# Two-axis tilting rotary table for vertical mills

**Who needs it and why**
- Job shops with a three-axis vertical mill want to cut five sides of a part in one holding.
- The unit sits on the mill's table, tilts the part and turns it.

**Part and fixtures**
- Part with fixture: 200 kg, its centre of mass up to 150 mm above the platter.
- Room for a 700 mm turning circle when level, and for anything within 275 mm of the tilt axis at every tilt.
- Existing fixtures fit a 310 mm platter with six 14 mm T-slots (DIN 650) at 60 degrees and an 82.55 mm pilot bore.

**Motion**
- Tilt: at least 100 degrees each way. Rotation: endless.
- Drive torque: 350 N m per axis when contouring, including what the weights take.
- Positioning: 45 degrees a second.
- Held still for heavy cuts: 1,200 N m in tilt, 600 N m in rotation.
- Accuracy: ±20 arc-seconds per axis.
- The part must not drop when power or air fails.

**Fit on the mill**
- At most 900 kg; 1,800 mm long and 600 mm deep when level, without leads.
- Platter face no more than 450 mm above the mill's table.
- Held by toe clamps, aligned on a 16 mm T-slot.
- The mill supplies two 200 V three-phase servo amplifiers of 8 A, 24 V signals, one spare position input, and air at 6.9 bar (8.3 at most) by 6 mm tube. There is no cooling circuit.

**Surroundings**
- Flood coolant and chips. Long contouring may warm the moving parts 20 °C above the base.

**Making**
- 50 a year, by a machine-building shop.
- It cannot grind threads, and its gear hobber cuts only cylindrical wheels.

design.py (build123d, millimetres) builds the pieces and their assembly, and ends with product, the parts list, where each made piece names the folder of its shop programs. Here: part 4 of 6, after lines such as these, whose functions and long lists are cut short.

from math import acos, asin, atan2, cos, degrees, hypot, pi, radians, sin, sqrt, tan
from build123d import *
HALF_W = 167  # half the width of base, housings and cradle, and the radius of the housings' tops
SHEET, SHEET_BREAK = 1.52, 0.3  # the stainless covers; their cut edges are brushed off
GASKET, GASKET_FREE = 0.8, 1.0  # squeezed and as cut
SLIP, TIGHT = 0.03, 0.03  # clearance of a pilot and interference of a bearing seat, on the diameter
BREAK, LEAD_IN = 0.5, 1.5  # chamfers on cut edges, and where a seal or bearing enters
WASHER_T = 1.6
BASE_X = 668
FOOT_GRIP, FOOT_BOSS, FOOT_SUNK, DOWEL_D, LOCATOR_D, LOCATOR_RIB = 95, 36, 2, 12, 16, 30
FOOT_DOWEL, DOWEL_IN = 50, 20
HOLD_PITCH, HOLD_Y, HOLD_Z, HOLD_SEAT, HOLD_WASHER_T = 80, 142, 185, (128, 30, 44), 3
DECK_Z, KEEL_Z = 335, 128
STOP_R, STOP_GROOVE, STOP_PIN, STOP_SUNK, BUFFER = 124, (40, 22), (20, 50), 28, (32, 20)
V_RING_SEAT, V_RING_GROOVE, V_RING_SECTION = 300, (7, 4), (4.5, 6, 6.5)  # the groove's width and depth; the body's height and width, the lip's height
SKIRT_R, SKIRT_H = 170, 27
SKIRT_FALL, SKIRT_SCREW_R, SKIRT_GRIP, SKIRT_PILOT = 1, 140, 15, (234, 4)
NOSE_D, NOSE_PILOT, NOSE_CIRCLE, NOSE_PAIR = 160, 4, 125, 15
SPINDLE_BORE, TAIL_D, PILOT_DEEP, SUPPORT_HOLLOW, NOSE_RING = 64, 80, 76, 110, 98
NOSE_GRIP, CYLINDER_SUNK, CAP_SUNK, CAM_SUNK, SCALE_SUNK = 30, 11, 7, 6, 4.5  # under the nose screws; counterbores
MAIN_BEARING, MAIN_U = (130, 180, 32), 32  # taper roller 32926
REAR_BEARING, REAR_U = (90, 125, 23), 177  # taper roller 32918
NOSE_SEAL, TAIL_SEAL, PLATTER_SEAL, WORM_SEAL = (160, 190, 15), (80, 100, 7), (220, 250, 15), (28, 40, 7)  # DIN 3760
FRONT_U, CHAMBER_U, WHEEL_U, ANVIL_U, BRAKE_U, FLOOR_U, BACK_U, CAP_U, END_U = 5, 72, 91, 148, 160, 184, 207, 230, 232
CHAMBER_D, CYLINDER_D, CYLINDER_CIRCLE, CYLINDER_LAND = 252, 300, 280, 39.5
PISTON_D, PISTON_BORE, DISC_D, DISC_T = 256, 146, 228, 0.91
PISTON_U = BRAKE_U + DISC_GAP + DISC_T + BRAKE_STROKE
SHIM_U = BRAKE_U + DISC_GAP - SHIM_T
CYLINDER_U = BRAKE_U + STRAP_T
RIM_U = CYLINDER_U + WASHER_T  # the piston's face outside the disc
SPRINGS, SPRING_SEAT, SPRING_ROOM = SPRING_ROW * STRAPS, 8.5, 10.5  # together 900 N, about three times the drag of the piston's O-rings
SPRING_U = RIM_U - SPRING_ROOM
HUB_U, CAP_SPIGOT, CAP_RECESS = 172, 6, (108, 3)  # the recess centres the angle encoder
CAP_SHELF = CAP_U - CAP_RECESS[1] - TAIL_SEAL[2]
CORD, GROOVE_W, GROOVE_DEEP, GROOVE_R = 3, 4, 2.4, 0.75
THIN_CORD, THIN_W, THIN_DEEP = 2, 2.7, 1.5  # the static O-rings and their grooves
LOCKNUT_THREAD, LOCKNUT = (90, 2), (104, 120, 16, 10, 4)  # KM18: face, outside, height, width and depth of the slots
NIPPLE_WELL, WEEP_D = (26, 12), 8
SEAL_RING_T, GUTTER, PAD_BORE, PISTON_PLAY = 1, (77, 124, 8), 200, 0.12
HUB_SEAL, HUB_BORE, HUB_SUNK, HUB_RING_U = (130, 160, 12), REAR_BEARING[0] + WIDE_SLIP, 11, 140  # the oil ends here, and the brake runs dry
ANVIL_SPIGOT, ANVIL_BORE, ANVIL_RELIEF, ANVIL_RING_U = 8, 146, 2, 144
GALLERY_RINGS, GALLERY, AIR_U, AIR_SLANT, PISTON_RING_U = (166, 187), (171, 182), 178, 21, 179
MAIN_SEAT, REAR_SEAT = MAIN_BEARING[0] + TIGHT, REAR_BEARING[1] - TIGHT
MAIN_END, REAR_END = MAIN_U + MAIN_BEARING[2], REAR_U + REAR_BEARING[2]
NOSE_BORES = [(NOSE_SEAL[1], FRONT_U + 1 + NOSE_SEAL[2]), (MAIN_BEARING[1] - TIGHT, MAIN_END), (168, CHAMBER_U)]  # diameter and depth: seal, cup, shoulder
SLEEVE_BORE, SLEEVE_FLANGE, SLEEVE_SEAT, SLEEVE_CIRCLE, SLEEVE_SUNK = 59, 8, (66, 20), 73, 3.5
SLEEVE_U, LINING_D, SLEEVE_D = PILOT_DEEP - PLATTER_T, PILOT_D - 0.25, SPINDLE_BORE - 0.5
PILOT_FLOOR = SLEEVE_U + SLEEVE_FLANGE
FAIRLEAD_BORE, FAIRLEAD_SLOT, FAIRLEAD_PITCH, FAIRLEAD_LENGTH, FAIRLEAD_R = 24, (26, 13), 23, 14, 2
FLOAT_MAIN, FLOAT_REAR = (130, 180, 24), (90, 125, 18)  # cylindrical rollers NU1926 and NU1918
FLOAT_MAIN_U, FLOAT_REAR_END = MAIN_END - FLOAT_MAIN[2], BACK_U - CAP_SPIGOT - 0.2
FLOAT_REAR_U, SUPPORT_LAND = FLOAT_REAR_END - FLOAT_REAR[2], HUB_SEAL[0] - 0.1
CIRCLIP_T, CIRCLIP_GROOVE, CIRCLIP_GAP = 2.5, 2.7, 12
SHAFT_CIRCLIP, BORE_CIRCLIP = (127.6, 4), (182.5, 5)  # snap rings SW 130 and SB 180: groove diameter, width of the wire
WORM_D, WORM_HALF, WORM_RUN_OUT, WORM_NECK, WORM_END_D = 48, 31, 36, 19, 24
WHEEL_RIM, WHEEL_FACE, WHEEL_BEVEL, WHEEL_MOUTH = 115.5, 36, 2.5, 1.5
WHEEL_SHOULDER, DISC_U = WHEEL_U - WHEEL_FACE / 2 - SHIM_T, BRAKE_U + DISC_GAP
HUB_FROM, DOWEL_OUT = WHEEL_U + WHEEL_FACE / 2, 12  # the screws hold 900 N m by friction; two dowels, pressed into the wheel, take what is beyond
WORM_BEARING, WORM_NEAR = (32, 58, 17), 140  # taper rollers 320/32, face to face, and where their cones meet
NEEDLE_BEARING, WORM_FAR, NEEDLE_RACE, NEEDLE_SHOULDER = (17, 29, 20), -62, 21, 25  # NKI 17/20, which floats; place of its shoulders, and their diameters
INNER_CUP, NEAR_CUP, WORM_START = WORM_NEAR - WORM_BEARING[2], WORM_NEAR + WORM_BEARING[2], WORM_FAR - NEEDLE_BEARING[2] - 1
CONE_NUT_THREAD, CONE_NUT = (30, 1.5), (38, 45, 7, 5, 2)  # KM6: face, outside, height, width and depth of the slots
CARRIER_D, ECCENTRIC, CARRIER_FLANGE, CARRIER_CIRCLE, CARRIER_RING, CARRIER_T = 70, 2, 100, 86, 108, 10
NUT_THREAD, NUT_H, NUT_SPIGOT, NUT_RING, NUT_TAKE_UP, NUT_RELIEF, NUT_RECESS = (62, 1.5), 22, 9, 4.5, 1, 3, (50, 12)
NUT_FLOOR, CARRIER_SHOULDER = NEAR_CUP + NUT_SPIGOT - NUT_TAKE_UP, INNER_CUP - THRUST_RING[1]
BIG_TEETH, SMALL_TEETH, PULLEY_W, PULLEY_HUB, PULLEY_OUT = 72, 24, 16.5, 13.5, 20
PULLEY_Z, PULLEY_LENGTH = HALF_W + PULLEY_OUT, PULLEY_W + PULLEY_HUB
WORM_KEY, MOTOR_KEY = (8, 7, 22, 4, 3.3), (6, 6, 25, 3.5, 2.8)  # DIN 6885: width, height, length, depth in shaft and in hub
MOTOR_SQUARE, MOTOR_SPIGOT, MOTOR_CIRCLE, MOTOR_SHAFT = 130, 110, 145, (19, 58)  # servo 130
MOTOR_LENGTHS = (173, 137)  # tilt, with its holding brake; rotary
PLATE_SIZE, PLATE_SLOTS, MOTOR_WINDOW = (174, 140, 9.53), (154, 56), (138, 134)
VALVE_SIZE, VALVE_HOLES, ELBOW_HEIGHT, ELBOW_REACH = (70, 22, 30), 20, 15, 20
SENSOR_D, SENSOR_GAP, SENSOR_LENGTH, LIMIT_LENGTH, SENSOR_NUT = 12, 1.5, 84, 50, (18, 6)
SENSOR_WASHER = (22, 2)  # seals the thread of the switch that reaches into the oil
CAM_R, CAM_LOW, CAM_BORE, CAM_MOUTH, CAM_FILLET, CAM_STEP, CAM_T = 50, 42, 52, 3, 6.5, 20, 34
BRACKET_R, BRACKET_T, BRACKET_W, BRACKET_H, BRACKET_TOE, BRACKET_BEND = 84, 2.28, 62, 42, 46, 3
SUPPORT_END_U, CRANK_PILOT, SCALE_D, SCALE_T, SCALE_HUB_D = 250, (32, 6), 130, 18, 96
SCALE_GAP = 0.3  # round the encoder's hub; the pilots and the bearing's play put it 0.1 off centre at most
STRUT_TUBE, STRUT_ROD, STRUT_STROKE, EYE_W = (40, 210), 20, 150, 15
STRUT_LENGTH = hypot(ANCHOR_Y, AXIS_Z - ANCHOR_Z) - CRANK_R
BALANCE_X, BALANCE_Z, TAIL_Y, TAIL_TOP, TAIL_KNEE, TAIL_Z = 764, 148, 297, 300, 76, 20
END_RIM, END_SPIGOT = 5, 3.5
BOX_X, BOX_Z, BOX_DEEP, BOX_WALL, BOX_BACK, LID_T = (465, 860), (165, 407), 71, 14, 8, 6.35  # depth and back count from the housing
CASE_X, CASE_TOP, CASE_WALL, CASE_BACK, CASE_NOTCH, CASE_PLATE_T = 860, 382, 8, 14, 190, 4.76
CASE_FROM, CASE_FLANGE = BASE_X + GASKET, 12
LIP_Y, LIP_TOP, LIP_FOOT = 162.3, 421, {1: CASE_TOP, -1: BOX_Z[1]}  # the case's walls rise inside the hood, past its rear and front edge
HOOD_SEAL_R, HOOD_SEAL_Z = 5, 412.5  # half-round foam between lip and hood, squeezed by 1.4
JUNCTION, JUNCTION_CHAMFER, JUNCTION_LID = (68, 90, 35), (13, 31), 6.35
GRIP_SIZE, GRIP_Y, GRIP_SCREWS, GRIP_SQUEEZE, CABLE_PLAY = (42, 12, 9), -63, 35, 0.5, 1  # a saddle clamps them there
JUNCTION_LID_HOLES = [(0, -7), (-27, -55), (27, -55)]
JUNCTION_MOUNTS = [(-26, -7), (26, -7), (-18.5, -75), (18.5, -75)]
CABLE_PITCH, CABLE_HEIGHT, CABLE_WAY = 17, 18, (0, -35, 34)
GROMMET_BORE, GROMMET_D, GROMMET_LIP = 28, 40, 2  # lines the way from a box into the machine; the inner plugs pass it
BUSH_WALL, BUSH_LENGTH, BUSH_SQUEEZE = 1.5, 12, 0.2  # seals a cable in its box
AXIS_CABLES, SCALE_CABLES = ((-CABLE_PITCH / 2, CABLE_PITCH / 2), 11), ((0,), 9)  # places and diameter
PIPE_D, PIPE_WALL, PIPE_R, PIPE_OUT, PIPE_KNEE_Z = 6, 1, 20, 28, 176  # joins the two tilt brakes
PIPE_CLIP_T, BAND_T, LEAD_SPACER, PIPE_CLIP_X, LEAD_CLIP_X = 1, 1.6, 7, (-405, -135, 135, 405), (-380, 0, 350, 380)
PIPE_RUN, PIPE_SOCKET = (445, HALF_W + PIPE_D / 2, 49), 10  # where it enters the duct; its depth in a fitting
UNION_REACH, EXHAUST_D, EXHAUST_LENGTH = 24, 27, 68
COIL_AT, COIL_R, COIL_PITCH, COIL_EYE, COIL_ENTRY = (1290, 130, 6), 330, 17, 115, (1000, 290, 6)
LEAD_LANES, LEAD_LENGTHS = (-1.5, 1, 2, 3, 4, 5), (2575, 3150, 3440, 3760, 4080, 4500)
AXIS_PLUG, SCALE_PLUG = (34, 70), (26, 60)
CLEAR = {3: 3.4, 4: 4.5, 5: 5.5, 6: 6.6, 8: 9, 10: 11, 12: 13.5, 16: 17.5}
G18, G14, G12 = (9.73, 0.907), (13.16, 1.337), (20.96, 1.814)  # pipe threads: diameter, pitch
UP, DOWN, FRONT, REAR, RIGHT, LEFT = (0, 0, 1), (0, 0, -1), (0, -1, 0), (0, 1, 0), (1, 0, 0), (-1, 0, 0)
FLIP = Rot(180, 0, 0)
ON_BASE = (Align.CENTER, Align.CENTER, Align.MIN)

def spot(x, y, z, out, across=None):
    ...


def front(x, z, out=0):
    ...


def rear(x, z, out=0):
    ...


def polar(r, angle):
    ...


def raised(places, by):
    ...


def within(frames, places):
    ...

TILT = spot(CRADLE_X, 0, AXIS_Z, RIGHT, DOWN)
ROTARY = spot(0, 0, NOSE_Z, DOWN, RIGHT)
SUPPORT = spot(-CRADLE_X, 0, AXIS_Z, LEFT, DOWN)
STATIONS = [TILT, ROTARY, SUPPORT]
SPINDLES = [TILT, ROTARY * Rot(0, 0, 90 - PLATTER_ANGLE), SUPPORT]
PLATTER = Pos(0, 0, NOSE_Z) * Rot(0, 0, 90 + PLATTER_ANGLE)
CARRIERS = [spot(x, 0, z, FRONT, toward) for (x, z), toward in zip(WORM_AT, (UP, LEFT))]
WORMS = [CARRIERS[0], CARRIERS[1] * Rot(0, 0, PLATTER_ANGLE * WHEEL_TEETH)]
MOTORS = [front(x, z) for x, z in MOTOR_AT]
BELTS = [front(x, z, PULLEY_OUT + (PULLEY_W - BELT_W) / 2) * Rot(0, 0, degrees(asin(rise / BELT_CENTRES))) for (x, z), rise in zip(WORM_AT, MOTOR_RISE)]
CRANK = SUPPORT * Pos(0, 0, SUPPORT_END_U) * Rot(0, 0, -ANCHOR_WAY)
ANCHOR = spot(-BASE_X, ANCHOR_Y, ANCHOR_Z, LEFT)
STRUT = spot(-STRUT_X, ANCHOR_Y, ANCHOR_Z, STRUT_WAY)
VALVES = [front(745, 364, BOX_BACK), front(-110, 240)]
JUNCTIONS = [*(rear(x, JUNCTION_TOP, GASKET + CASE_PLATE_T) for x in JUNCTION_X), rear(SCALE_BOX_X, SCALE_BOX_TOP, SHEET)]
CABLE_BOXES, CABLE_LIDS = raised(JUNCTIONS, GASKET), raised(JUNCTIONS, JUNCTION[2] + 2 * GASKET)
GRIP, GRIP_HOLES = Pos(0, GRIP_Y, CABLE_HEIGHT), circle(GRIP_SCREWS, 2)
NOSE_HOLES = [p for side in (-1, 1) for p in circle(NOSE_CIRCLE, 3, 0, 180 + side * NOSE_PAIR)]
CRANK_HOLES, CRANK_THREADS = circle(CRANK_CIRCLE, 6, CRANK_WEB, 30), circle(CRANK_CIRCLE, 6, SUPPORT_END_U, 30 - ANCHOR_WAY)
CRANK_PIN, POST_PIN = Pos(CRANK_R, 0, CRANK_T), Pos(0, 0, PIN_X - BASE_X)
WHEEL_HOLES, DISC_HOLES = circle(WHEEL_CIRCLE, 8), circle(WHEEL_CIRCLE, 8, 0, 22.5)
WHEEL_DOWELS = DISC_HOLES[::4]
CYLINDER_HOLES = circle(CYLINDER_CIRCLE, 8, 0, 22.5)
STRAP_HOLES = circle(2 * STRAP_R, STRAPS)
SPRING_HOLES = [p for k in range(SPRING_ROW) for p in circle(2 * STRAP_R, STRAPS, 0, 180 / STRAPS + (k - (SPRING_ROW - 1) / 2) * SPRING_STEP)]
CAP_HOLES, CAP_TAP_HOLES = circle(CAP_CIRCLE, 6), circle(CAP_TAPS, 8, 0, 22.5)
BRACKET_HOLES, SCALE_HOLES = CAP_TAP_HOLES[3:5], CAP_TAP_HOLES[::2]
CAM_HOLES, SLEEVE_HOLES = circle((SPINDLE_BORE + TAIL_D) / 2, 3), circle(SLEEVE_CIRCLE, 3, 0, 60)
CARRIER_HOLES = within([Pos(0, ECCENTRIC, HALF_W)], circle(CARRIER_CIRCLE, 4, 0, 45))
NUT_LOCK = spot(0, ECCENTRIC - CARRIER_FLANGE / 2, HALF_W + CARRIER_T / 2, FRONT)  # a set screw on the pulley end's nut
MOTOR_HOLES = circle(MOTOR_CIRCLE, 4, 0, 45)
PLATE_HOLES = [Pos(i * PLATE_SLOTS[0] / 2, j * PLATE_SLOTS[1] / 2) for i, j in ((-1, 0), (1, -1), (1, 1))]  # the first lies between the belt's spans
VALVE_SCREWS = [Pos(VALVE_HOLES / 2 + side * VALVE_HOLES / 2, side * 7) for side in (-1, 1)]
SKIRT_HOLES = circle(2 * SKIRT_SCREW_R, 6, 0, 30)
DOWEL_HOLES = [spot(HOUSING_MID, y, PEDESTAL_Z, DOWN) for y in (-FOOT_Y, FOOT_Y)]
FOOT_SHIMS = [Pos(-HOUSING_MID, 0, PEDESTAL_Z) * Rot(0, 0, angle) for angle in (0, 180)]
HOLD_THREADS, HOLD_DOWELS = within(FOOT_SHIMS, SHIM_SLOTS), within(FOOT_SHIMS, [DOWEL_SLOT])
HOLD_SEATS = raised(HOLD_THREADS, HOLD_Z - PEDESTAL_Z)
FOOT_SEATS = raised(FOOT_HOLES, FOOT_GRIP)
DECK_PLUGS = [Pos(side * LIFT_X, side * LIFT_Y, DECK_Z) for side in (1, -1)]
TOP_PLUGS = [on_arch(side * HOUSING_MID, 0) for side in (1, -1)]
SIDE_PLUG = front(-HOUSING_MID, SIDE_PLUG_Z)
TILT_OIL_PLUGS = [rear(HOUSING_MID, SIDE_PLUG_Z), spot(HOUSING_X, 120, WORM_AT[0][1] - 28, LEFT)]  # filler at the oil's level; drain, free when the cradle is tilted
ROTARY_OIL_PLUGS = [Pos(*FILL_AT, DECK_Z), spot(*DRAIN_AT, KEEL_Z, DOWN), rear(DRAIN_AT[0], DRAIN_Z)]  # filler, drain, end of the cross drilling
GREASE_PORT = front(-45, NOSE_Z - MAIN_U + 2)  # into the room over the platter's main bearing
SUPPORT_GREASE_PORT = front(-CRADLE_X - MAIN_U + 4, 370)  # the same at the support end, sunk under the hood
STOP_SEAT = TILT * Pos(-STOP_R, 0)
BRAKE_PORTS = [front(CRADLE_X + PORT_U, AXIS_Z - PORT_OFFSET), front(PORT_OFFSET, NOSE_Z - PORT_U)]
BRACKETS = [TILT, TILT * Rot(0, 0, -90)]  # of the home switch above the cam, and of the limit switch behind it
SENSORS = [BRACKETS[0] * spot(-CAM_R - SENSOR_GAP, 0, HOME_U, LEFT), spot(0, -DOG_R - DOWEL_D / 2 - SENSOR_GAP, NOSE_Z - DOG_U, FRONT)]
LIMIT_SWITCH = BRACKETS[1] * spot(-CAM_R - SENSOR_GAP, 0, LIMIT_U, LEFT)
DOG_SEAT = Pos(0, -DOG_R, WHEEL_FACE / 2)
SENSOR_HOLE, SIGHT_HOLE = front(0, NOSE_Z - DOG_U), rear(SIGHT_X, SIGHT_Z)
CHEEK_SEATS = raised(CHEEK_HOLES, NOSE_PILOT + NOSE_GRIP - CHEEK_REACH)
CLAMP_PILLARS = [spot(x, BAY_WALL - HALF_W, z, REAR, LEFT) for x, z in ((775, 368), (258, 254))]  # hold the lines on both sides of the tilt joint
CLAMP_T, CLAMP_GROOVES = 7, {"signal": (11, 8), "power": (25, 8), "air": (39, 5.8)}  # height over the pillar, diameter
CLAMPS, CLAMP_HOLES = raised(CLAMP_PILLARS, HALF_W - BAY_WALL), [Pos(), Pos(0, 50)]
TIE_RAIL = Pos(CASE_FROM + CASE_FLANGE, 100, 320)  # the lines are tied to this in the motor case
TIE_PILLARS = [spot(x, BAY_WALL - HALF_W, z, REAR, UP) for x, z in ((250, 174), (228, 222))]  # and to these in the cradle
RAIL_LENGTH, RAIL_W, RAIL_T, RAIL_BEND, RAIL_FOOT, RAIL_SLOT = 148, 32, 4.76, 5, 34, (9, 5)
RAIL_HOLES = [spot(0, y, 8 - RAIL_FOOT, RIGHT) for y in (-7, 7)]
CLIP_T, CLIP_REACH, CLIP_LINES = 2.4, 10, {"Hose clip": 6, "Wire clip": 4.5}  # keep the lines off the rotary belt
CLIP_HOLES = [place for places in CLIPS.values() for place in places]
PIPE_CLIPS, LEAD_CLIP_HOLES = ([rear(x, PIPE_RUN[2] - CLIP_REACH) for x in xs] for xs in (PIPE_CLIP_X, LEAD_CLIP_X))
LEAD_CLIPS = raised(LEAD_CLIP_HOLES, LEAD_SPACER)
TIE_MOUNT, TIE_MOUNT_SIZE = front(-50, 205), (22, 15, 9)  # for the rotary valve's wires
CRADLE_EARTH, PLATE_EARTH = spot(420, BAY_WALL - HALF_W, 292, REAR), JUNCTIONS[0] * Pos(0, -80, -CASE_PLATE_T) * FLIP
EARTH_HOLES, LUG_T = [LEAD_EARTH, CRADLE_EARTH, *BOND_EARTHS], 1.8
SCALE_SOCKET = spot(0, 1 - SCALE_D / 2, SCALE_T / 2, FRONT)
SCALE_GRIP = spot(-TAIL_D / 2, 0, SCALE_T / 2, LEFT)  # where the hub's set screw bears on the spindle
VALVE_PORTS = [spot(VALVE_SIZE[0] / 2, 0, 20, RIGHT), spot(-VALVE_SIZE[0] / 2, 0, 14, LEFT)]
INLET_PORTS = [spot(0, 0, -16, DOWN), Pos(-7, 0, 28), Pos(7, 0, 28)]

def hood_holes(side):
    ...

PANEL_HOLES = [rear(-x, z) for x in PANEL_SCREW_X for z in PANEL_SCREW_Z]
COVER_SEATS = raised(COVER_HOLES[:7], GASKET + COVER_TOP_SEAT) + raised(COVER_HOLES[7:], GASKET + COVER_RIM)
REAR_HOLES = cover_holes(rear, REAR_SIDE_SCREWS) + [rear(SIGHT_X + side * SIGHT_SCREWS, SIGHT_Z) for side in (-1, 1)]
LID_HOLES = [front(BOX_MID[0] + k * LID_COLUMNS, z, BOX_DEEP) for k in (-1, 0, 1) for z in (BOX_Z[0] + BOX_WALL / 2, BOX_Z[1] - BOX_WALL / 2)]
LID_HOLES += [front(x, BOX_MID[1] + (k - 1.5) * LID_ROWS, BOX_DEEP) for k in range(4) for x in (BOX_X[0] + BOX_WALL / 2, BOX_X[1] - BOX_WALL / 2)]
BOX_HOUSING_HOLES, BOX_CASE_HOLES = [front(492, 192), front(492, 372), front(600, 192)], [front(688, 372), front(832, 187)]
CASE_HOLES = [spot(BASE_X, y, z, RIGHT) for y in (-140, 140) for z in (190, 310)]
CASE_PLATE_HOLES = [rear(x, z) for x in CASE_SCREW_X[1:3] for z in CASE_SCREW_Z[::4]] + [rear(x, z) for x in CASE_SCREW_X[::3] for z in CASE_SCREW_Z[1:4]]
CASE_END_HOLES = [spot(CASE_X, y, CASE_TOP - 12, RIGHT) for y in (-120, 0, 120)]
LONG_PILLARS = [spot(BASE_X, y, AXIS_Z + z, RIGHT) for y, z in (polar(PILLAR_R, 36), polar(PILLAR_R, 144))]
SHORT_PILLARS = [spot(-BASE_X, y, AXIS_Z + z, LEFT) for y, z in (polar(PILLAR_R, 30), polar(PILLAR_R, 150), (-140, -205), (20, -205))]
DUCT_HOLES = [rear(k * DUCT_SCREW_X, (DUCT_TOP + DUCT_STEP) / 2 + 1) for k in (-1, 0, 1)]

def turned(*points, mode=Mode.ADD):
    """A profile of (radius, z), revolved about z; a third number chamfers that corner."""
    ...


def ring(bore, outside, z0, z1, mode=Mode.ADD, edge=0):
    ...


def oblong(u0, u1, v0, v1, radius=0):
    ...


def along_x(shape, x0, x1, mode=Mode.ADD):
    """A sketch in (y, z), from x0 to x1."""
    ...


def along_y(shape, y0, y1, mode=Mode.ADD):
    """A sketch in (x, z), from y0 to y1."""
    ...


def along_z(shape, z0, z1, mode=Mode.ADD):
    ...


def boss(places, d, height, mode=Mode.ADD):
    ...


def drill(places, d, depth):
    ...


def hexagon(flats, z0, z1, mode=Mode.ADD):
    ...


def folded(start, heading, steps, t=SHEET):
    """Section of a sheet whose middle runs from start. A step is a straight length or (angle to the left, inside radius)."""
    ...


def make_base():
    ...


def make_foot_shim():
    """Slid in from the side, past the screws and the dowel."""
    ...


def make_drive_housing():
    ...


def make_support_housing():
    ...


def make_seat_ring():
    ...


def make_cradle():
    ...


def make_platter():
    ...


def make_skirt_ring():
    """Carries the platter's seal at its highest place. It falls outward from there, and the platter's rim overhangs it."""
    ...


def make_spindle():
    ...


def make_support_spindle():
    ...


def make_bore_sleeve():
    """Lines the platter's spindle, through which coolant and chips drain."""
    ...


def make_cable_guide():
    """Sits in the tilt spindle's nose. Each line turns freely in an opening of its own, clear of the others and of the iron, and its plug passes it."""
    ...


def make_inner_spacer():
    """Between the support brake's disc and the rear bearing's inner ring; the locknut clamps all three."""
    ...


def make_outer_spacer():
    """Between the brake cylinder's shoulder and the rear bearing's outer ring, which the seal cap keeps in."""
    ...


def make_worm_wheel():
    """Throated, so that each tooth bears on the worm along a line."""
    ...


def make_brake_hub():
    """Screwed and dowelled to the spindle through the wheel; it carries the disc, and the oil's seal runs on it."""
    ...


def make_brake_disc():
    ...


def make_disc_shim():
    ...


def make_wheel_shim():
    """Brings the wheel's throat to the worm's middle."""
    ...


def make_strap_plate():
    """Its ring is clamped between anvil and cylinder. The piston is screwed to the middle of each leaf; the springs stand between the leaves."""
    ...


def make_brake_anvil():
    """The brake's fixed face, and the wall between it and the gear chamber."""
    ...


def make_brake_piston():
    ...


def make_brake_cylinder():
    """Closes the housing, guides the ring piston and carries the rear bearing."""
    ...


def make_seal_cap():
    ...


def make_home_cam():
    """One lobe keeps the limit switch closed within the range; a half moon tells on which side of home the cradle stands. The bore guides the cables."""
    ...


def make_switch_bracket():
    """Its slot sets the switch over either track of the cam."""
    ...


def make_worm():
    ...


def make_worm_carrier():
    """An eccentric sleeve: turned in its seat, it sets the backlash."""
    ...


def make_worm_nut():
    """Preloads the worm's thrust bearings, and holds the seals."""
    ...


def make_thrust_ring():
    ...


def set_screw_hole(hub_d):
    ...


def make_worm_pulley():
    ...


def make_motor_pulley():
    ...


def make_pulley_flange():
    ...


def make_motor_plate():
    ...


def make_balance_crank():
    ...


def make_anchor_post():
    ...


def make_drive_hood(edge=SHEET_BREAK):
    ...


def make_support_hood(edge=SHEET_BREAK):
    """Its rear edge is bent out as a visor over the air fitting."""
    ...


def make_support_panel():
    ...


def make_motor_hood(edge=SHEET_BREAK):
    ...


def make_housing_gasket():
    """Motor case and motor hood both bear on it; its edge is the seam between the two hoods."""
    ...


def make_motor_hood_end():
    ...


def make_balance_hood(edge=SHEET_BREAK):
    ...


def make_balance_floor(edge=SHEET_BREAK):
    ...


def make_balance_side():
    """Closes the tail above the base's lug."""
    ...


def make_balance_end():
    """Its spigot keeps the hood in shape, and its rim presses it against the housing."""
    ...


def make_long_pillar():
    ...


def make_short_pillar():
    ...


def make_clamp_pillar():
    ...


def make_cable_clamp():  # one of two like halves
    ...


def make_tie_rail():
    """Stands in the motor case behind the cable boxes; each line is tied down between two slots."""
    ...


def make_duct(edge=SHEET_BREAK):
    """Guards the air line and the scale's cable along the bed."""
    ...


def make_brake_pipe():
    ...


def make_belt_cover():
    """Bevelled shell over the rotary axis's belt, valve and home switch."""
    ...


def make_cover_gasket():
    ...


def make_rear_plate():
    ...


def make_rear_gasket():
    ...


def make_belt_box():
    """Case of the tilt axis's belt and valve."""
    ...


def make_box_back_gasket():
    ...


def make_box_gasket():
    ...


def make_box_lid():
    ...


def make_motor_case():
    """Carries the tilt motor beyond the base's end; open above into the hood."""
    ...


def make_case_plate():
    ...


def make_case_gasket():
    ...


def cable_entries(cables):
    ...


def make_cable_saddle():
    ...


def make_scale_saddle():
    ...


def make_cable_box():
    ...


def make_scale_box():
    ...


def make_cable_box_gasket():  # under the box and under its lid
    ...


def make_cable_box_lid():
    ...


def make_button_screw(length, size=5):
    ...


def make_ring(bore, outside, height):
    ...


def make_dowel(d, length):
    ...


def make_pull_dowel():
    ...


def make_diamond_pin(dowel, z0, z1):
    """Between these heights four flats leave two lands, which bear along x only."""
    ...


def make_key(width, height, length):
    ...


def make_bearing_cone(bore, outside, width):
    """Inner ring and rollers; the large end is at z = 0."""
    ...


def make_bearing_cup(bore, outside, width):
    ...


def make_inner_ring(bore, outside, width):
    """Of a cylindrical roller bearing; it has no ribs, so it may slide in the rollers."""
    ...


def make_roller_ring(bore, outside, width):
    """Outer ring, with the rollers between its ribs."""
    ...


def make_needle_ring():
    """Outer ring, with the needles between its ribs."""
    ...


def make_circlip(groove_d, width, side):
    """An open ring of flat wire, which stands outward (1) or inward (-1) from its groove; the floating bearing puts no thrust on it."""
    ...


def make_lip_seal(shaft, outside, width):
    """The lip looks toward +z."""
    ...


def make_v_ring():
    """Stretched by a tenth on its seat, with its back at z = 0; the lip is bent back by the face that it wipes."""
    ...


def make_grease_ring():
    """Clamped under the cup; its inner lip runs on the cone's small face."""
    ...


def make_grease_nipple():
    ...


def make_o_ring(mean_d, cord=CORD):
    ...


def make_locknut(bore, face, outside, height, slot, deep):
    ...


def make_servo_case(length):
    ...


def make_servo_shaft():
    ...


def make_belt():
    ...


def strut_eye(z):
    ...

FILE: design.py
def make_gas_spring_tube():
    """It hangs from the crank, so that its oil lies on the rod's seal. The valve looks toward the hood's end."""
    d, length = STRUT_TUBE
    valve = spot(1 - d / 2, 0, 21 + length, LEFT)
    with BuildPart() as tube:
        boss([Pos(0, 0, 28)], d, length)
        boss([Pos(0, 0, 28)], STRUT_ROD, STRUT_LENGTH - 52)
        boss([Pos(0, 0, STRUT_LENGTH - 26)], 14, 14)
        boss([Pos(0, 0, 28)], STRUT_ROD + 0.1, length - 14, Mode.SUBTRACT)
        boss([valve], 10, 2.5)
        drill(raised([valve], 2.5), 5, 7)
        strut_eye(STRUT_LENGTH)
    return tube.part


def make_gas_spring_rod():
    with BuildPart() as rod:
        boss([Pos(0, 0, 12)], 14, 14)
        boss([Pos(0, 0, 24)], STRUT_ROD, STRUT_TUBE[1] - 14)
        strut_eye(0)
    return rod.part


def make_scale_body():
    """Its collar sits in the seal cap. The scanning head inside runs on the hub, and a coupling holds it from turning."""
    with BuildPart() as body:
        ring(SCALE_HUB_D + 2 * SCALE_GAP, SCALE_D, 0, SCALE_T)
        ring(SCALE_HUB_D + 2 * SCALE_GAP, CAP_RECESS[0] - SLIP, BREAK - CAP_RECESS[1], 0)
        boss([SCALE_SOCKET], 12, 10)
        boss(SCALE_HOLES, CLEAR[4], SCALE_T, Mode.SUBTRACT)
        drill(raised(SCALE_HOLES, SCALE_T), 8, SCALE_SUNK)
        boss([SCALE_GRIP], 6, SCALE_D / 2, Mode.SUBTRACT)
    return body.part


def make_scale_hub():
    wall = (SCALE_HUB_D - TAIL_D) / 2
    with BuildPart() as hub:
        ring(TAIL_D, SCALE_HUB_D, 1, SUPPORT_END_U - CAP_U)
        drill(raised([SCALE_GRIP], wall), 5, wall + 1)
    return hub.part


def make_sensor(length):
    with BuildPart() as sensor:
        turned((0, 0), (SENSOR_D / 2, 0), (SENSOR_D / 2, length - 4), (4, length), (0, length))
    return sensor.part


def make_valve():
    """Supply at +x, outlet at -x, silencer at +y."""
    length, width, height = VALVE_SIZE
    with BuildPart() as valve:
        Box(length, width, height, align=ON_BASE)
        fillet(valve.edges().filter_by(Axis.X), 2)
        boss(VALVE_PORTS, 11, 8)
        boss([spot(10, width / 2, height / 2, REAR)], 9, 10)
        boss(VALVE_SCREWS, CLEAR[3], height, Mode.SUBTRACT)
    return valve.part


def make_elbow():
    """G1/8 male to push-in 6; the tube leaves along -y."""
    with BuildPart() as elbow:
        boss([Pos(0, 0, -6)], G18[0], 6)
        hexagon(13, 0, 6)
        boss([Pos(0, 0, 6)], 11, ELBOW_HEIGHT - 6)
        boss([spot(0, 6, ELBOW_HEIGHT, FRONT)], 12, ELBOW_REACH + 6)
        drill([Pos(0, 0, ELBOW_HEIGHT)], 4, ELBOW_HEIGHT + 6)
        drill([spot(0, -ELBOW_REACH, ELBOW_HEIGHT, FRONT)], 6, ELBOW_REACH + 3)
    return elbow.part


def make_pipe_elbow():
    """G1/8 male to a cutting-ring union for 6 mm pipe, which leaves along -y."""
    with BuildPart() as elbow:
        boss([Pos(0, 0, -6)], G18[0], 6)
        hexagon(14, 0, 7)
        boss([Pos(0, 0, 7)], 11, PIPE_OUT - 7)
        with Locations((0, 0, PIPE_OUT)):
            Box(12, 12, 12)
        boss([spot(0, 0, PIPE_OUT, FRONT)], 10, UNION_REACH)
        with BuildSketch(Plane(spot(0, -UNION_REACH, PIPE_OUT, REAR))):
            RegularPolygon(7, 6, major_radius=False)
        extrude(amount=14)
        drill([Pos(0, 0, PIPE_OUT + 3)], 5, PIPE_OUT + 9)
        drill([spot(0, -UNION_REACH, PIPE_OUT, FRONT)], 4, UNION_REACH)
        drill([spot(0, -UNION_REACH, PIPE_OUT, FRONT)], PIPE_D, PIPE_SOCKET)
    return elbow.part


def make_exhaust_valve():
    """Its standpipe sits in the elbow; it vents the far brake on the spot when the pipe is let down."""
    r, end = EXHAUST_D / 2, EXHAUST_LENGTH
    with BuildPart() as valve:
        turned((2, -PIPE_SOCKET), (PIPE_D / 2, -PIPE_SOCKET), (PIPE_D / 2, 2), (r, 2, 2), (r, end - 22, 2), (5.5, end - 22), (5.5, end), (2, end))
        hexagon(14, end - 14, end)
        drill([Pos(0, 0, end)], PIPE_D, PIPE_SOCKET)
        drill([Rot(0, 0, angle) * spot(r, 0, 14, RIGHT) for angle in range(0, 360, 60)], 4, 4)
    return valve.part


def make_p_clip(d, t=CLIP_T):
    """The screw's hole is at the origin, where the strap lies double; the line runs along x."""
    with BuildPart() as clip:
        with BuildSketch() as strap:
            add(oblong(-5, CLIP_REACH, 0, t))
            with Locations((CLIP_REACH, (d + t) / 2)):
                Circle((d + t) / 2)
                Circle(d / 2, mode=Mode.SUBTRACT)
        along_x(strap.sketch, -5, 5)
        boss([Pos()], CLEAR[5], t, Mode.SUBTRACT)
    return clip.part


def make_pipe_clip():
    """It reaches over the pipe from one side, and presses it on the bed."""
    t, r = PIPE_CLIP_T, PIPE_D / 2
    with BuildPart() as clip:
        along_x(folded((-5, t / 2), 0, [5 + CLIP_REACH - r - 2 * t, (90, t), r - 2 * t, (-180, r)], t), -5, 5)
        boss([Pos()], CLEAR[5], t, Mode.SUBTRACT)
    return clip.part


def make_tie_mount():
    """A saddle with a sunk screw; the line lies along x, and the tie passes under it."""
    length, width, height = TIE_MOUNT_SIZE
    with BuildPart() as mount:
        along_z(oblong(-length / 2, length / 2, -width / 2, width / 2, 2), 0, height)
        along_y(oblong(-3, 3, height - 3.5, height - 1.5), -width, width, Mode.SUBTRACT)
        boss([Pos()], CLEAR[5], height, Mode.SUBTRACT)
        boss([Pos(0, 0, CLIP_T)], 10, height, Mode.SUBTRACT)
    return mount.part


def make_breather():
    """G1/8, with a sintered cap."""
    with BuildPart() as breather:
        turned((0, -6), (G18[0] / 2, -6, BREAK), (G18[0] / 2, 0), (5.5, 0), (5.5, 13, 1), (0, 13))
        hexagon(13, 0, 5)
        boss([Pos(0, 0, -6)], 5, 16, Mode.SUBTRACT)
    return breather.part


def make_case_vent():
    """G1/8; its bore opens sideways, so that no jet goes straight in."""
    with BuildPart() as vent:
        add(make_breather())
        drill([spot(6, 0, 8, RIGHT)], 4, 12)
    return vent.part


def make_hood_seal():
    """Its adhesive face lies in z = 0."""
    with BuildPart() as seal:
        with Locations(spot(0, 0, 0, RIGHT)):
            Cylinder(HOOD_SEAL_R, CASE_X - CASE_FROM)
        split(bisect_by=Plane.XY)
    return seal.part


def make_cable_bush(d):
    with BuildPart() as bush:
        ring(d, d + 2 * (BUSH_WALL + BUSH_SQUEEZE), -BUSH_LENGTH, 0, edge=0.4)
    return bush.part


def make_grommet(t):
    """It sits in a sheet of this thickness under z = 0."""
    with BuildPart() as grommet:
        ring(GROMMET_BORE, GROMMET_D, -t - GROMMET_LIP, GROMMET_LIP, edge=1)
        ring(CABLE_WAY[2], GROMMET_D, -t, 0, Mode.SUBTRACT)
    return grommet.part


def make_filler_plug():
    with BuildPart() as plug:
        turned((0, -12), (G14[0] / 2, -12, 0.6), (G14[0] / 2, 0), (9.5, 0), (9.5, 5, BREAK), (0, 5))
        hexagon(6, -2, 5, Mode.SUBTRACT)
    return plug.part


def make_air_inlet():
    with BuildPart() as inlet:
        turned((0, -16), (5.5, -16), (5.5, -8), (G14[0] / 2, -8), (G14[0] / 2, 0), (0, 0))
        hexagon(17, 0, 6)
        with BuildSketch(Plane.XY.offset(6)):
            SlotCenterToCenter(14, 13)
        extrude(amount=22)
        drill(INLET_PORTS[:1], 4, 28)
        drill(INLET_PORTS, 6, 17)  # push-in 6
        boss([spot(-7, 0, 11, RIGHT)], 4, 14, Mode.SUBTRACT)
    return inlet.part


def make_plug(d, length):
    """Round plug with coupling ring; the cable enters at z = 0."""
    r = d / 2
    with BuildPart() as plug:
        turned((0, 0), (0.5 * r, 0), (0.55 * r, 0.25 * length), (0.8 * r, 0.3 * length), (0.8 * r, 0.7 * length), (r, 0.7 * length), (r, length),
               (0.85 * r, length), (0.85 * r, 0.85 * length), (0, 0.85 * length))
    return plug.part


def make_sight_glass():
    with BuildPart() as glass:
        boss([Pos(0, 0, -10)], G12[0], 10)
        hexagon(26, 0, 7)
        drill([Pos(0, 0, 7)], 17, 2)
    return glass.part


def make_eye_bolt():
    with BuildPart() as eye:
        turned((0, -20.5), (5, -20.5), (6, -19.5), (6, 0), (15, 0), (15, 5), (9, 12), (0, 12))
        with Locations(spot(0, 0, 33, FRONT)):
            Torus(21, 6)
    return eye.part


# ---------------------------------------------------------------- the machine
if __name__ == "__main__":
    DRIVEN, GRIPS = SPINDLES[:2], within(CABLE_BOXES, [GRIP])
    at = lambda frames, z: raised(frames, z)
    back = lambda frames, z: [f * FLIP for f in raised(frames, z)]
    lid_spots = lambda points: [Pos(*p, JUNCTION_LID - 4) for p in points]
    SCREWS = {  # where each screw's head bears
        "Foot screw": FOOT_SEATS,
        "Hold-down washer": HOLD_SEATS,
        "Hold-down screw": at(HOLD_SEATS, HOLD_WASHER_T),
        "Nose screw": back(within(SPINDLES, NOSE_HOLES), -NOSE_PILOT - NOSE_GRIP),
        "Wheel screw": at(within(DRIVEN, WHEEL_HOLES), SHIM_U - HUB_SUNK + SEAL_RING_T),
        "Disc screw": at(within(SPINDLES, DISC_HOLES), DISC_U + DISC_T),
        "Strap washer": back(within(STATIONS, STRAP_HOLES), RIM_U),
        "Strap screw": back(within(STATIONS, STRAP_HOLES), BRAKE_U),
        "Seal ring": at(within(STATIONS, CYLINDER_HOLES), BACK_U - CYLINDER_SUNK) + at(within(DRIVEN, WHEEL_HOLES), SHIM_U - HUB_SUNK),
        "Cylinder screw": at(within(STATIONS, CYLINDER_HOLES), BACK_U - CYLINDER_SUNK + SEAL_RING_T),
        "Cap screw": at(within(STATIONS, CAP_HOLES), CAP_U - CAP_SUNK),
        "Skirt screw": at(SKIRT_HOLES, DECK_Z + SKIRT_GRIP),
        "Carrier washer": at(within(CARRIERS, CARRIER_HOLES), CARRIER_T),
        "Carrier screw": at(within(CARRIERS, CARRIER_HOLES), CARRIER_T + WASHER_T),
        "Nut lock screw": at(within(CARRIERS, [NUT_LOCK]), 16 + NUT_THREAD[0] / 2 - CARRIER_FLANGE / 2 + ECCENTRIC),
        "Motor screw": back(within(MOTORS, MOTOR_HOLES), -12),
        "Plate washer": at(within(MOTORS, PLATE_HOLES), PLATE_SIZE[2]),
        "Plate screw": at(within(MOTORS, PLATE_HOLES), PLATE_SIZE[2] + WASHER_T),
        "Set screw": [*within(at(WORMS, PULLEY_Z), [set_screw_hole(WORM_END_D + 12)]), *within(at(MOTORS, PULLEY_OUT), [set_screw_hole(MOTOR_SHAFT[0] + 12)]),
                      SUPPORT * Pos(0, 0, CAP_U) * SCALE_GRIP * Pos(0, 0, 6)],
        "Valve screw": at(within(VALVES, VALVE_SCREWS), VALVE_SIZE[2]),
        "Cam screw": at(within([TILT], CAM_HOLES), END_U + CAM_T - CAM_SUNK),
        "Sleeve screw": back(within(SPINDLES[1:2], SLEEVE_HOLES), SLEEVE_U + SLEEVE_SUNK),
        "Guide screw": back(within([TILT], SLEEVE_HOLES), PILOT_FLOOR - FAIRLEAD_LENGTH + SLEEVE_SUNK),
        "Bracket screw": at(within(BRACKETS, BRACKET_HOLES), CAP_U + BRACKET_T),
        "Scale screw": at(within([SUPPORT], SCALE_HOLES), CAP_U + SCALE_T - SCALE_SUNK),
        "Crank screw": within([CRANK], CRANK_HOLES),
        "Pivot screw": [CRANK * CRANK_PIN, ANCHOR * POST_PIN],
        "Case screw": at(CASE_HOLES, GASKET + CASE_FLANGE),
        "Box screw": at(BOX_HOUSING_HOLES + BOX_CASE_HOLES, BOX_BACK),
        "Lid screw": at(LID_HOLES, GASKET + LID_T),
        "Case plate screw": at(CASE_PLATE_HOLES, GASKET + CASE_PLATE_T),
        "Hood screw": at(hood_holes(1) + hood_holes(-1) + PANEL_HOLES, SHEET),
        "Hood end screw": at(CASE_END_HOLES + at(LONG_PILLARS, CASE_X - BASE_X), SHEET),
        "Balance end screw": at(SHORT_PILLARS, BALANCE_X + END_RIM - BASE_X),
        "Cover top screw": COVER_SEATS[:7],
        "Cover screw": COVER_SEATS[7:],
        "Rear plate screw": at(REAR_HOLES, GASKET + SHEET),
        "Earth lock washer": [*EARTH_HOLES, PLATE_EARTH],
        "Earth screw": at(EARTH_HOLES, LUG_T),
        "Bond screw": at([PLATE_EARTH], LUG_T),
        "Clamp screw": at(within(CLAMPS, CLAMP_HOLES), CLAMP_T),
        "Clamp nut": back(within(CLAMPS, CLAMP_HOLES[1:]), -CLAMP_T),
        "Rail screw": at(within([TIE_RAIL], RAIL_HOLES), RAIL_T),
        "Clip screw": at([*CLIP_HOLES, TIE_MOUNT], CLIP_T),
        "Pipe clip screw": at(PIPE_CLIPS, PIPE_CLIP_T),
        "Lead clip screw": at(LEAD_CLIPS, BAND_T),
        "Duct screw": at(DUCT_HOLES, SHEET),
        "Saddle screw": at(within(GRIPS, GRIP_HOLES), GRIP_SIZE[2]),
        "Cable lid screw": within(CABLE_LIDS, lid_spots(JUNCTION_LID_HOLES)),
        "Cable box screw": within(CABLE_LIDS, lid_spots(JUNCTION_MOUNTS)),
        "Blanking screw": DECK_PLUGS + at([*TOP_PLUGS, SIDE_PLUG], SHEET),
        "Oil plug": at(TILT_OIL_PLUGS + ROTARY_OIL_PLUGS[1:], -0.5),
    }
    copies = lambda places, piece: [place * piece for place in places]
    m5x10, m5x16 = make_button_screw(10), make_button_screw(16)
    worm_cones = [p for w in WORMS for p in (w * Pos(0, 0, WORM_NEAR) * FLIP, w * Pos(0, 0, WORM_NEAR))]
    flanges = [p for m in MOTORS for p in (m * Pos(0, 0, PULLEY_OUT) * FLIP, m * Pos(0, 0, PULLEY_OUT + PULLEY_W))]
    nose_seals = at(STATIONS[:2], FRONT_U + 1) + back([SUPPORT], NOSE_BORES[0][1])  # the support end has no oil to keep in, so its lip looks outward
    sensor_reach = BRACKET_R - CAM_R - SENSOR_GAP
    sensor_nuts = [*within([SENSORS[0], LIMIT_SWITCH], [Pos(0, 0, sensor_reach - SENSOR_NUT[1]), Pos(0, 0, sensor_reach + BRACKET_T)]),
                   SENSOR_HOLE * Pos(0, 0, SENSOR_WASHER[1])]
    elbows = [BRAKE_PORTS[0] * Rot(0, 0, 120), BRAKE_PORTS[1] * Rot(0, 0, -90)]

    def coil(k):
        """Points of the k-th lead round the coil, clockwise from the rear, and the place of its plug inside the coil."""
        turn = lambda angle, r: Vector(COIL_AT) + Vector(polar(r, 90 - angle))
        spiral = lambda angle: COIL_R + COIL_PITCH * (LEAD_LANES[k] - angle / 48)
        last = 420 + 40 * k
        points = [*(turn(a, spiral(a)) for a in range(0, last + 1, 20)), turn(last + 30, 0.7 * spiral(last) + 0.3 * COIL_EYE)]
        x, y, _ = turn(last + 70, COIL_EYE)
        return points, spot(x, y, (AXIS_PLUG if k < 5 else SCALE_PLUG)[0] / 2, (*polar(1, -last - 105), 0), UP)

    COILS, PLUGS = zip(*(coil(k) for k in range(6)))

    assembly = Compound(children=[
        Location() * make_base(),  # Base-1
        Location() * make_drive_housing(),  # Drive housing-1
        Location() * make_support_housing(),  # Support housing-1
        *copies(FOOT_SHIMS, make_foot_shim()),  # Foot shim
        Location() * make_cradle(),  # Cradle-1
        *copies(CHEEK_SEATS, make_seat_ring()),  # Seat ring
        PLATTER * make_platter(),  # Platter-1
        Pos(0, 0, DECK_Z) * make_skirt_ring(),  # Skirt ring-1
        *copies(DRIVEN, make_spindle()),  # Spindle
        SUPPORT * make_support_spindle(),  # Support spindle-1
        SPINDLES[1] * make_bore_sleeve(),  # Bore sleeve-1
        TILT * Pos(0, 0, PILOT_FLOOR) * FLIP * make_cable_guide(),  # Cable guide-1
        SUPPORT * Pos(0, 0, DISC_U + DISC_T) * make_inner_spacer(),  # Inner spacer-1
        SUPPORT * Pos(0, 0, REAR_U) * make_outer_spacer(),  # Outer spacer-1
        *copies(at(DRIVEN, WHEEL_SHOULDER), make_wheel_shim()),  # Wheel shim
        *copies(at(DRIVEN, WHEEL_U), make_worm_wheel()),  # Worm wheel
        *copies(at(DRIVEN, HUB_FROM), make_brake_hub()),  # Brake hub
        *copies(at(SPINDLES, SHIM_U), make_disc_shim()),  # Disc shim
        *copies(at(SPINDLES, DISC_U), make_brake_disc()),  # Brake disc
        *copies(at(STATIONS, ANVIL_U), make_brake_anvil()),  # Brake anvil
        *copies(at(STATIONS, PISTON_U), make_brake_piston()),  # Brake piston
        *copies(at(STATIONS, BRAKE_U), make_strap_plate()),  # Strap plate
        *copies(at(STATIONS, CYLINDER_U), make_brake_cylinder()),  # Brake cylinder
        *copies(at(STATIONS, BACK_U), make_seal_cap()),  # Seal cap
        TILT * Pos(0, 0, END_U) * make_home_cam(),  # Home cam-1
        *copies(at(BRACKETS, CAP_U), make_switch_bracket()),  # Switch bracket
        *copies(WORMS, make_worm()),  # Worm
        *copies(CARRIERS, make_worm_carrier()),  # Worm carrier
        *copies(at(WORMS, NEAR_CUP), make_worm_nut()),  # Worm nut
        *copies(at(CARRIERS, CARRIER_SHOULDER), make_thrust_ring()),  # Thrust ring
        *copies(at(WORMS, PULLEY_Z), make_worm_pulley()),  # Worm pulley
        *copies(at(MOTORS, PULLEY_OUT), make_motor_pulley()),  # Motor pulley
        *copies(flanges, make_pulley_flange()),  # Pulley flange
        *copies(MOTORS, make_motor_plate()),  # Motor plate
        CRANK * make_balance_crank(),  # Balance crank-1
        ANCHOR * make_anchor_post(),  # Anchor post-1
        Location() * make_drive_hood(),  # Drive hood-1
        Location() * make_support_hood(),  # Support hood-1
        Location() * make_support_panel(),  # Support panel-1

        Location() * make_motor_hood(),  # Motor hood-1
        Location() * make_motor_hood_end(),  # Motor hood end-1
        Location() * make_balance_hood(),  # Balance hood-1
        Location() * make_balance_floor(),  # Balance floor-1
        Location() * make_balance_side(),  # Balance side-1
        Location() * make_balance_end(),  # Balance end-1
        *copies(LONG_PILLARS, make_long_pillar()),  # Long pillar
        *copies(CLAMP_PILLARS + TIE_PILLARS, make_clamp_pillar()),  # Clamp pillar
        TIE_RAIL * make_tie_rail(),  # Tie rail-1
        *copies(within(CLAMPS, [Location(), Rot(0, 180, 0)]), make_cable_clamp()),  # Cable clamp
        *copies(SHORT_PILLARS, make_short_pillar()),  # Short pillar
        Location() * make_duct(),  # Duct-1
        Location() * make_brake_pipe(),  # Brake pipe-1
        Location() * make_belt_cover(),  # Belt cover-1
        Location() * make_cover_gasket(),  # Cover gasket-1
        Location() * make_rear_plate(),  # Rear plate-1
        Location() * make_rear_gasket(),  # Rear gasket-1
        Location() * make_belt_box(),  # Belt box-1
        Location() * make_box_back_gasket(),  # Box back gasket-1
        Location() * make_box_gasket(),  # Box gasket-1
        Location() * make_box_lid(),  # Box lid-1
        Location() * make_motor_case(),  # Motor case-1
        Location() * make_housing_gasket(),  # Housing gasket-1
        Location() * make_case_plate(),  # Case plate-1
        Location() * make_case_gasket(),  # Case gasket-1
        *copies(CABLE_BOXES[:2], make_cable_box()),  # Cable box
        CABLE_BOXES[2] * make_scale_box(),  # Scale box-1
        *copies(JUNCTIONS + at(CABLE_BOXES, JUNCTION[2]), make_cable_box_gasket()),  # Cable box gasket
        *copies(CABLE_LIDS, make_cable_box_lid()),  # Cable box lid
        *copies(GRIPS[:2], make_cable_saddle()),  # Cable saddle
        GRIPS[2] * make_scale_saddle(),  # Scale saddle-1
        *copies([face((CASE_FROM + CASE_X) / 2, HOOD_SEAL_Z, LIP_Y - HALF_W) for face in (front, rear)], make_hood_seal()),  # Hood seal
        *copies(within(CABLE_BOXES[:2], cable_entries(AXIS_CABLES)), make_cable_bush(AXIS_CABLES[1])),  # Cable bush
        CABLE_BOXES[2] * cable_entries(SCALE_CABLES)[0] * make_cable_bush(SCALE_CABLES[1]),  # Scale bush-1
        *copies(within(JUNCTIONS[:2], [Pos(*CABLE_WAY[:2])]), make_grommet(CASE_PLATE_T)),  # Grommet
        JUNCTIONS[2] * Pos(*CABLE_WAY[:2]) * make_grommet(SHEET),  # Scale grommet-1
        *copies(at(DRIVEN, MAIN_U), make_bearing_cone(*MAIN_BEARING)),  # Main bearing cone
        *copies(at(STATIONS[:2], MAIN_U), make_bearing_cup(*MAIN_BEARING)),  # Main bearing cup
        ROTARY * Pos(0, 0, MAIN_END) * make_grease_ring(),  # Grease ring-1
        *copies([GREASE_PORT, *at([SUPPORT_GREASE_PORT], -NIPPLE_WELL[1])], make_grease_nipple()),  # Grease nipple
        *copies(back(DRIVEN, REAR_END), make_bearing_cone(*REAR_BEARING)),  # Rear bearing cone
        *copies(back(STATIONS[:2], REAR_END), make_bearing_cup(*REAR_BEARING)),  # Rear bearing cup
        SUPPORT * Pos(0, 0, FLOAT_MAIN_U) * make_inner_ring(*FLOAT_MAIN),  # Support bearing inner-1
        SUPPORT * Pos(0, 0, FLOAT_MAIN_U) * make_roller_ring(*FLOAT_MAIN),  # Support bearing outer-1
        SUPPORT * Pos(0, 0, FLOAT_REAR_U) * make_inner_ring(*FLOAT_REAR),  # Tail bearing inner-1
        SUPPORT * Pos(0, 0, FLOAT_REAR_U) * make_roller_ring(*FLOAT_REAR),  # Tail bearing outer-1
        SUPPORT * Pos(0, 0, MAIN_END) * make_circlip(*SHAFT_CIRCLIP, 1),  # Shaft circlip-1
        SUPPORT * Pos(0, 0, FLOAT_MAIN_U - CIRCLIP_T) * make_circlip(*BORE_CIRCLIP, -1),  # Bore circlip-1
        *copies(worm_cones, make_bearing_cone(*WORM_BEARING)),  # Worm bearing cone
        *copies(worm_cones, make_bearing_cup(*WORM_BEARING)),  # Worm bearing cup
        *copies(back(WORMS, WORM_FAR), make_ring(NEEDLE_BEARING[0], NEEDLE_RACE, NEEDLE_BEARING[2])),  # Needle bearing inner
        *copies(back(CARRIERS, WORM_FAR), make_needle_ring()),  # Needle bearing outer
        *copies(at(DRIVEN, REAR_END) + at([SUPPORT], FLOAT_REAR_END), make_locknut(LOCKNUT_THREAD[0], *LOCKNUT)),  # Locknut
        *copies(at(WORMS, NEAR_CUP), make_locknut(CONE_NUT_THREAD[0], *CONE_NUT)),  # Worm locknut
        *copies(nose_seals, make_lip_seal(*NOSE_SEAL)),  # Nose seal
        *copies(back([TILT, SUPPORT], FRONT_U + V_RING_GROOVE[1]), make_v_ring()),  # V-ring
        *copies(back(STATIONS, ANVIL_U - ANVIL_SPIGOT + HUB_SEAL[2]), make_lip_seal(*HUB_SEAL)),  # Hub seal
        *copies(at(STATIONS, CAP_SHELF), make_lip_seal(*TAIL_SEAL)),  # Tail seal
        Pos(0, 0, DECK_Z + SKIRT_H - PLATTER_SEAL[2]) * make_lip_seal(*PLATTER_SEAL),  # Platter seal-1
        *copies(back(CARRIERS, NEAR_CUP + NUT_H), make_lip_seal(*WORM_SEAL)),  # Worm seal
        *copies(within(STATIONS, [Pos(0, 0, u) for u in GALLERY_RINGS]), make_o_ring(CYLINDER_D - GROOVE_DEEP)),  # Gallery O-ring
        *copies(at(STATIONS, PISTON_RING_U), make_o_ring(PISTON_D - GROOVE_DEEP)),  # Outer O-ring
        *copies(at(STATIONS, PISTON_RING_U), make_o_ring(PISTON_BORE + GROOVE_DEEP)),  # Inner O-ring
        *copies(within(CARRIERS, [Pos(0, ECCENTRIC, CARRIER_RING)]), make_o_ring(CARRIER_D - GROOVE_DEEP)),  # Carrier O-ring
        *copies(at(CARRIERS, NEAR_CUP + NUT_RING), make_o_ring(WORM_BEARING[1] - THIN_DEEP, THIN_CORD)),  # Nut O-ring
        *copies(at(STATIONS, BACK_U - THIN_DEEP / 2), make_o_ring(REAR_SEAT + THIN_CORD, THIN_CORD)),  # Cap O-ring
        *copies(at(STATIONS, ANVIL_RING_U), make_o_ring(CHAMBER_D - THIN_DEEP, THIN_CORD)),  # Spigot O-ring
        *copies(at(DRIVEN, HUB_RING_U), make_o_ring(REAR_BEARING[0] - THIN_DEEP, THIN_CORD)),  # Hub O-ring
        *copies(at(DRIVEN, GROOVE_DEEP / 2 - NOSE_PILOT), make_o_ring(NOSE_RING)),  # Nose O-ring
        SPINDLES[1] * Pos(0, 0, PILOT_FLOOR + SLEEVE_SEAT[1] / 2) * make_o_ring(SLEEVE_SEAT[0] - THIN_DEEP, THIN_CORD),  # Sleeve O-ring-1
        Pos(0, 0, DECK_Z + THIN_DEEP / 2) * make_o_ring(SKIRT_PILOT[0] + THIN_CORD, THIN_CORD),  # Skirt O-ring-1
        *copies(at(within(STATIONS, SPRING_HOLES), SPRING_U), make_ring(5.6, 8, SPRING_ROOM)),  # Return spring
        STOP_SEAT * Pos(0, 0, -STOP_SUNK) * make_dowel(*STOP_PIN),  # Stop pin-1
        STOP_SEAT * make_ring(STOP_PIN[0] - 0.4, *BUFFER),  # Stop buffer-1
        DOWEL_HOLES[0] * Pos(0, 0, -DOWEL_IN) * make_dowel(DOWEL_D, FOOT_DOWEL),  # Foot dowel-1
        DOWEL_HOLES[1] * Pos(0, 0, -DOWEL_IN) * make_diamond_pin(make_dowel(DOWEL_D, FOOT_DOWEL), 0, DOWEL_IN + 1),  # Diamond foot pin-1
        HOLD_DOWELS[0] * Pos(0, 0, -DOWEL_IN) * make_pull_dowel(),  # Pull dowel-1
        HOLD_DOWELS[1] * Pos(0, 0, -DOWEL_IN) * make_diamond_pin(make_pull_dowel(), DOWEL_IN, FOOT_DOWEL),  # Diamond pull pin-1
        *copies(at(within(DRIVEN, WHEEL_DOWELS), HUB_FROM - WHEEL_FACE - DOWEL_OUT), make_dowel(DOWEL_D, WHEEL_FACE + 2 * DOWEL_OUT)),  # Wheel dowel
        SPINDLES[1] * DOG_SEAT * Pos(0, 0, WHEEL_U - 24) * make_dowel(DOWEL_D, 50),  # Home dog-1
        MOTORS[0] * make_servo_case(MOTOR_LENGTHS[0]),  # Braked servo case-1
        MOTORS[0] * make_servo_shaft(),  # Braked servo shaft-1
        MOTORS[1] * make_servo_case(MOTOR_LENGTHS[1]),  # Servo case-1
        MOTORS[1] * make_servo_shaft(),  # Servo shaft-1
        *copies(BELTS, make_belt()),  # Belt
        *copies(within(WORMS, [Pos(WORM_END_D / 2 - WORM_KEY[3], 0, PULLEY_Z + PULLEY_LENGTH / 2)]), make_key(*WORM_KEY[:3])),  # Worm key
        *copies(within(MOTORS, [Pos(MOTOR_SHAFT[0] / 2 - MOTOR_KEY[3], 0, PULLEY_OUT + PULLEY_LENGTH / 2)]), make_key(*MOTOR_KEY[:3])),  # Motor key
        STRUT * make_gas_spring_tube(),  # Gas spring tube-1
        STRUT * make_gas_spring_rod(),  # Gas spring rod-1
        SUPPORT * Pos(0, 0, CAP_U) * make_scale_body(),  # Scale body-1
        SUPPORT * Pos(0, 0, CAP_U) * make_scale_hub(),  # Scale hub-1
        *copies(SENSORS, make_sensor(SENSOR_LENGTH)),  # Home switch
        LIMIT_SWITCH * make_sensor(LIMIT_LENGTH),  # Limit switch-1
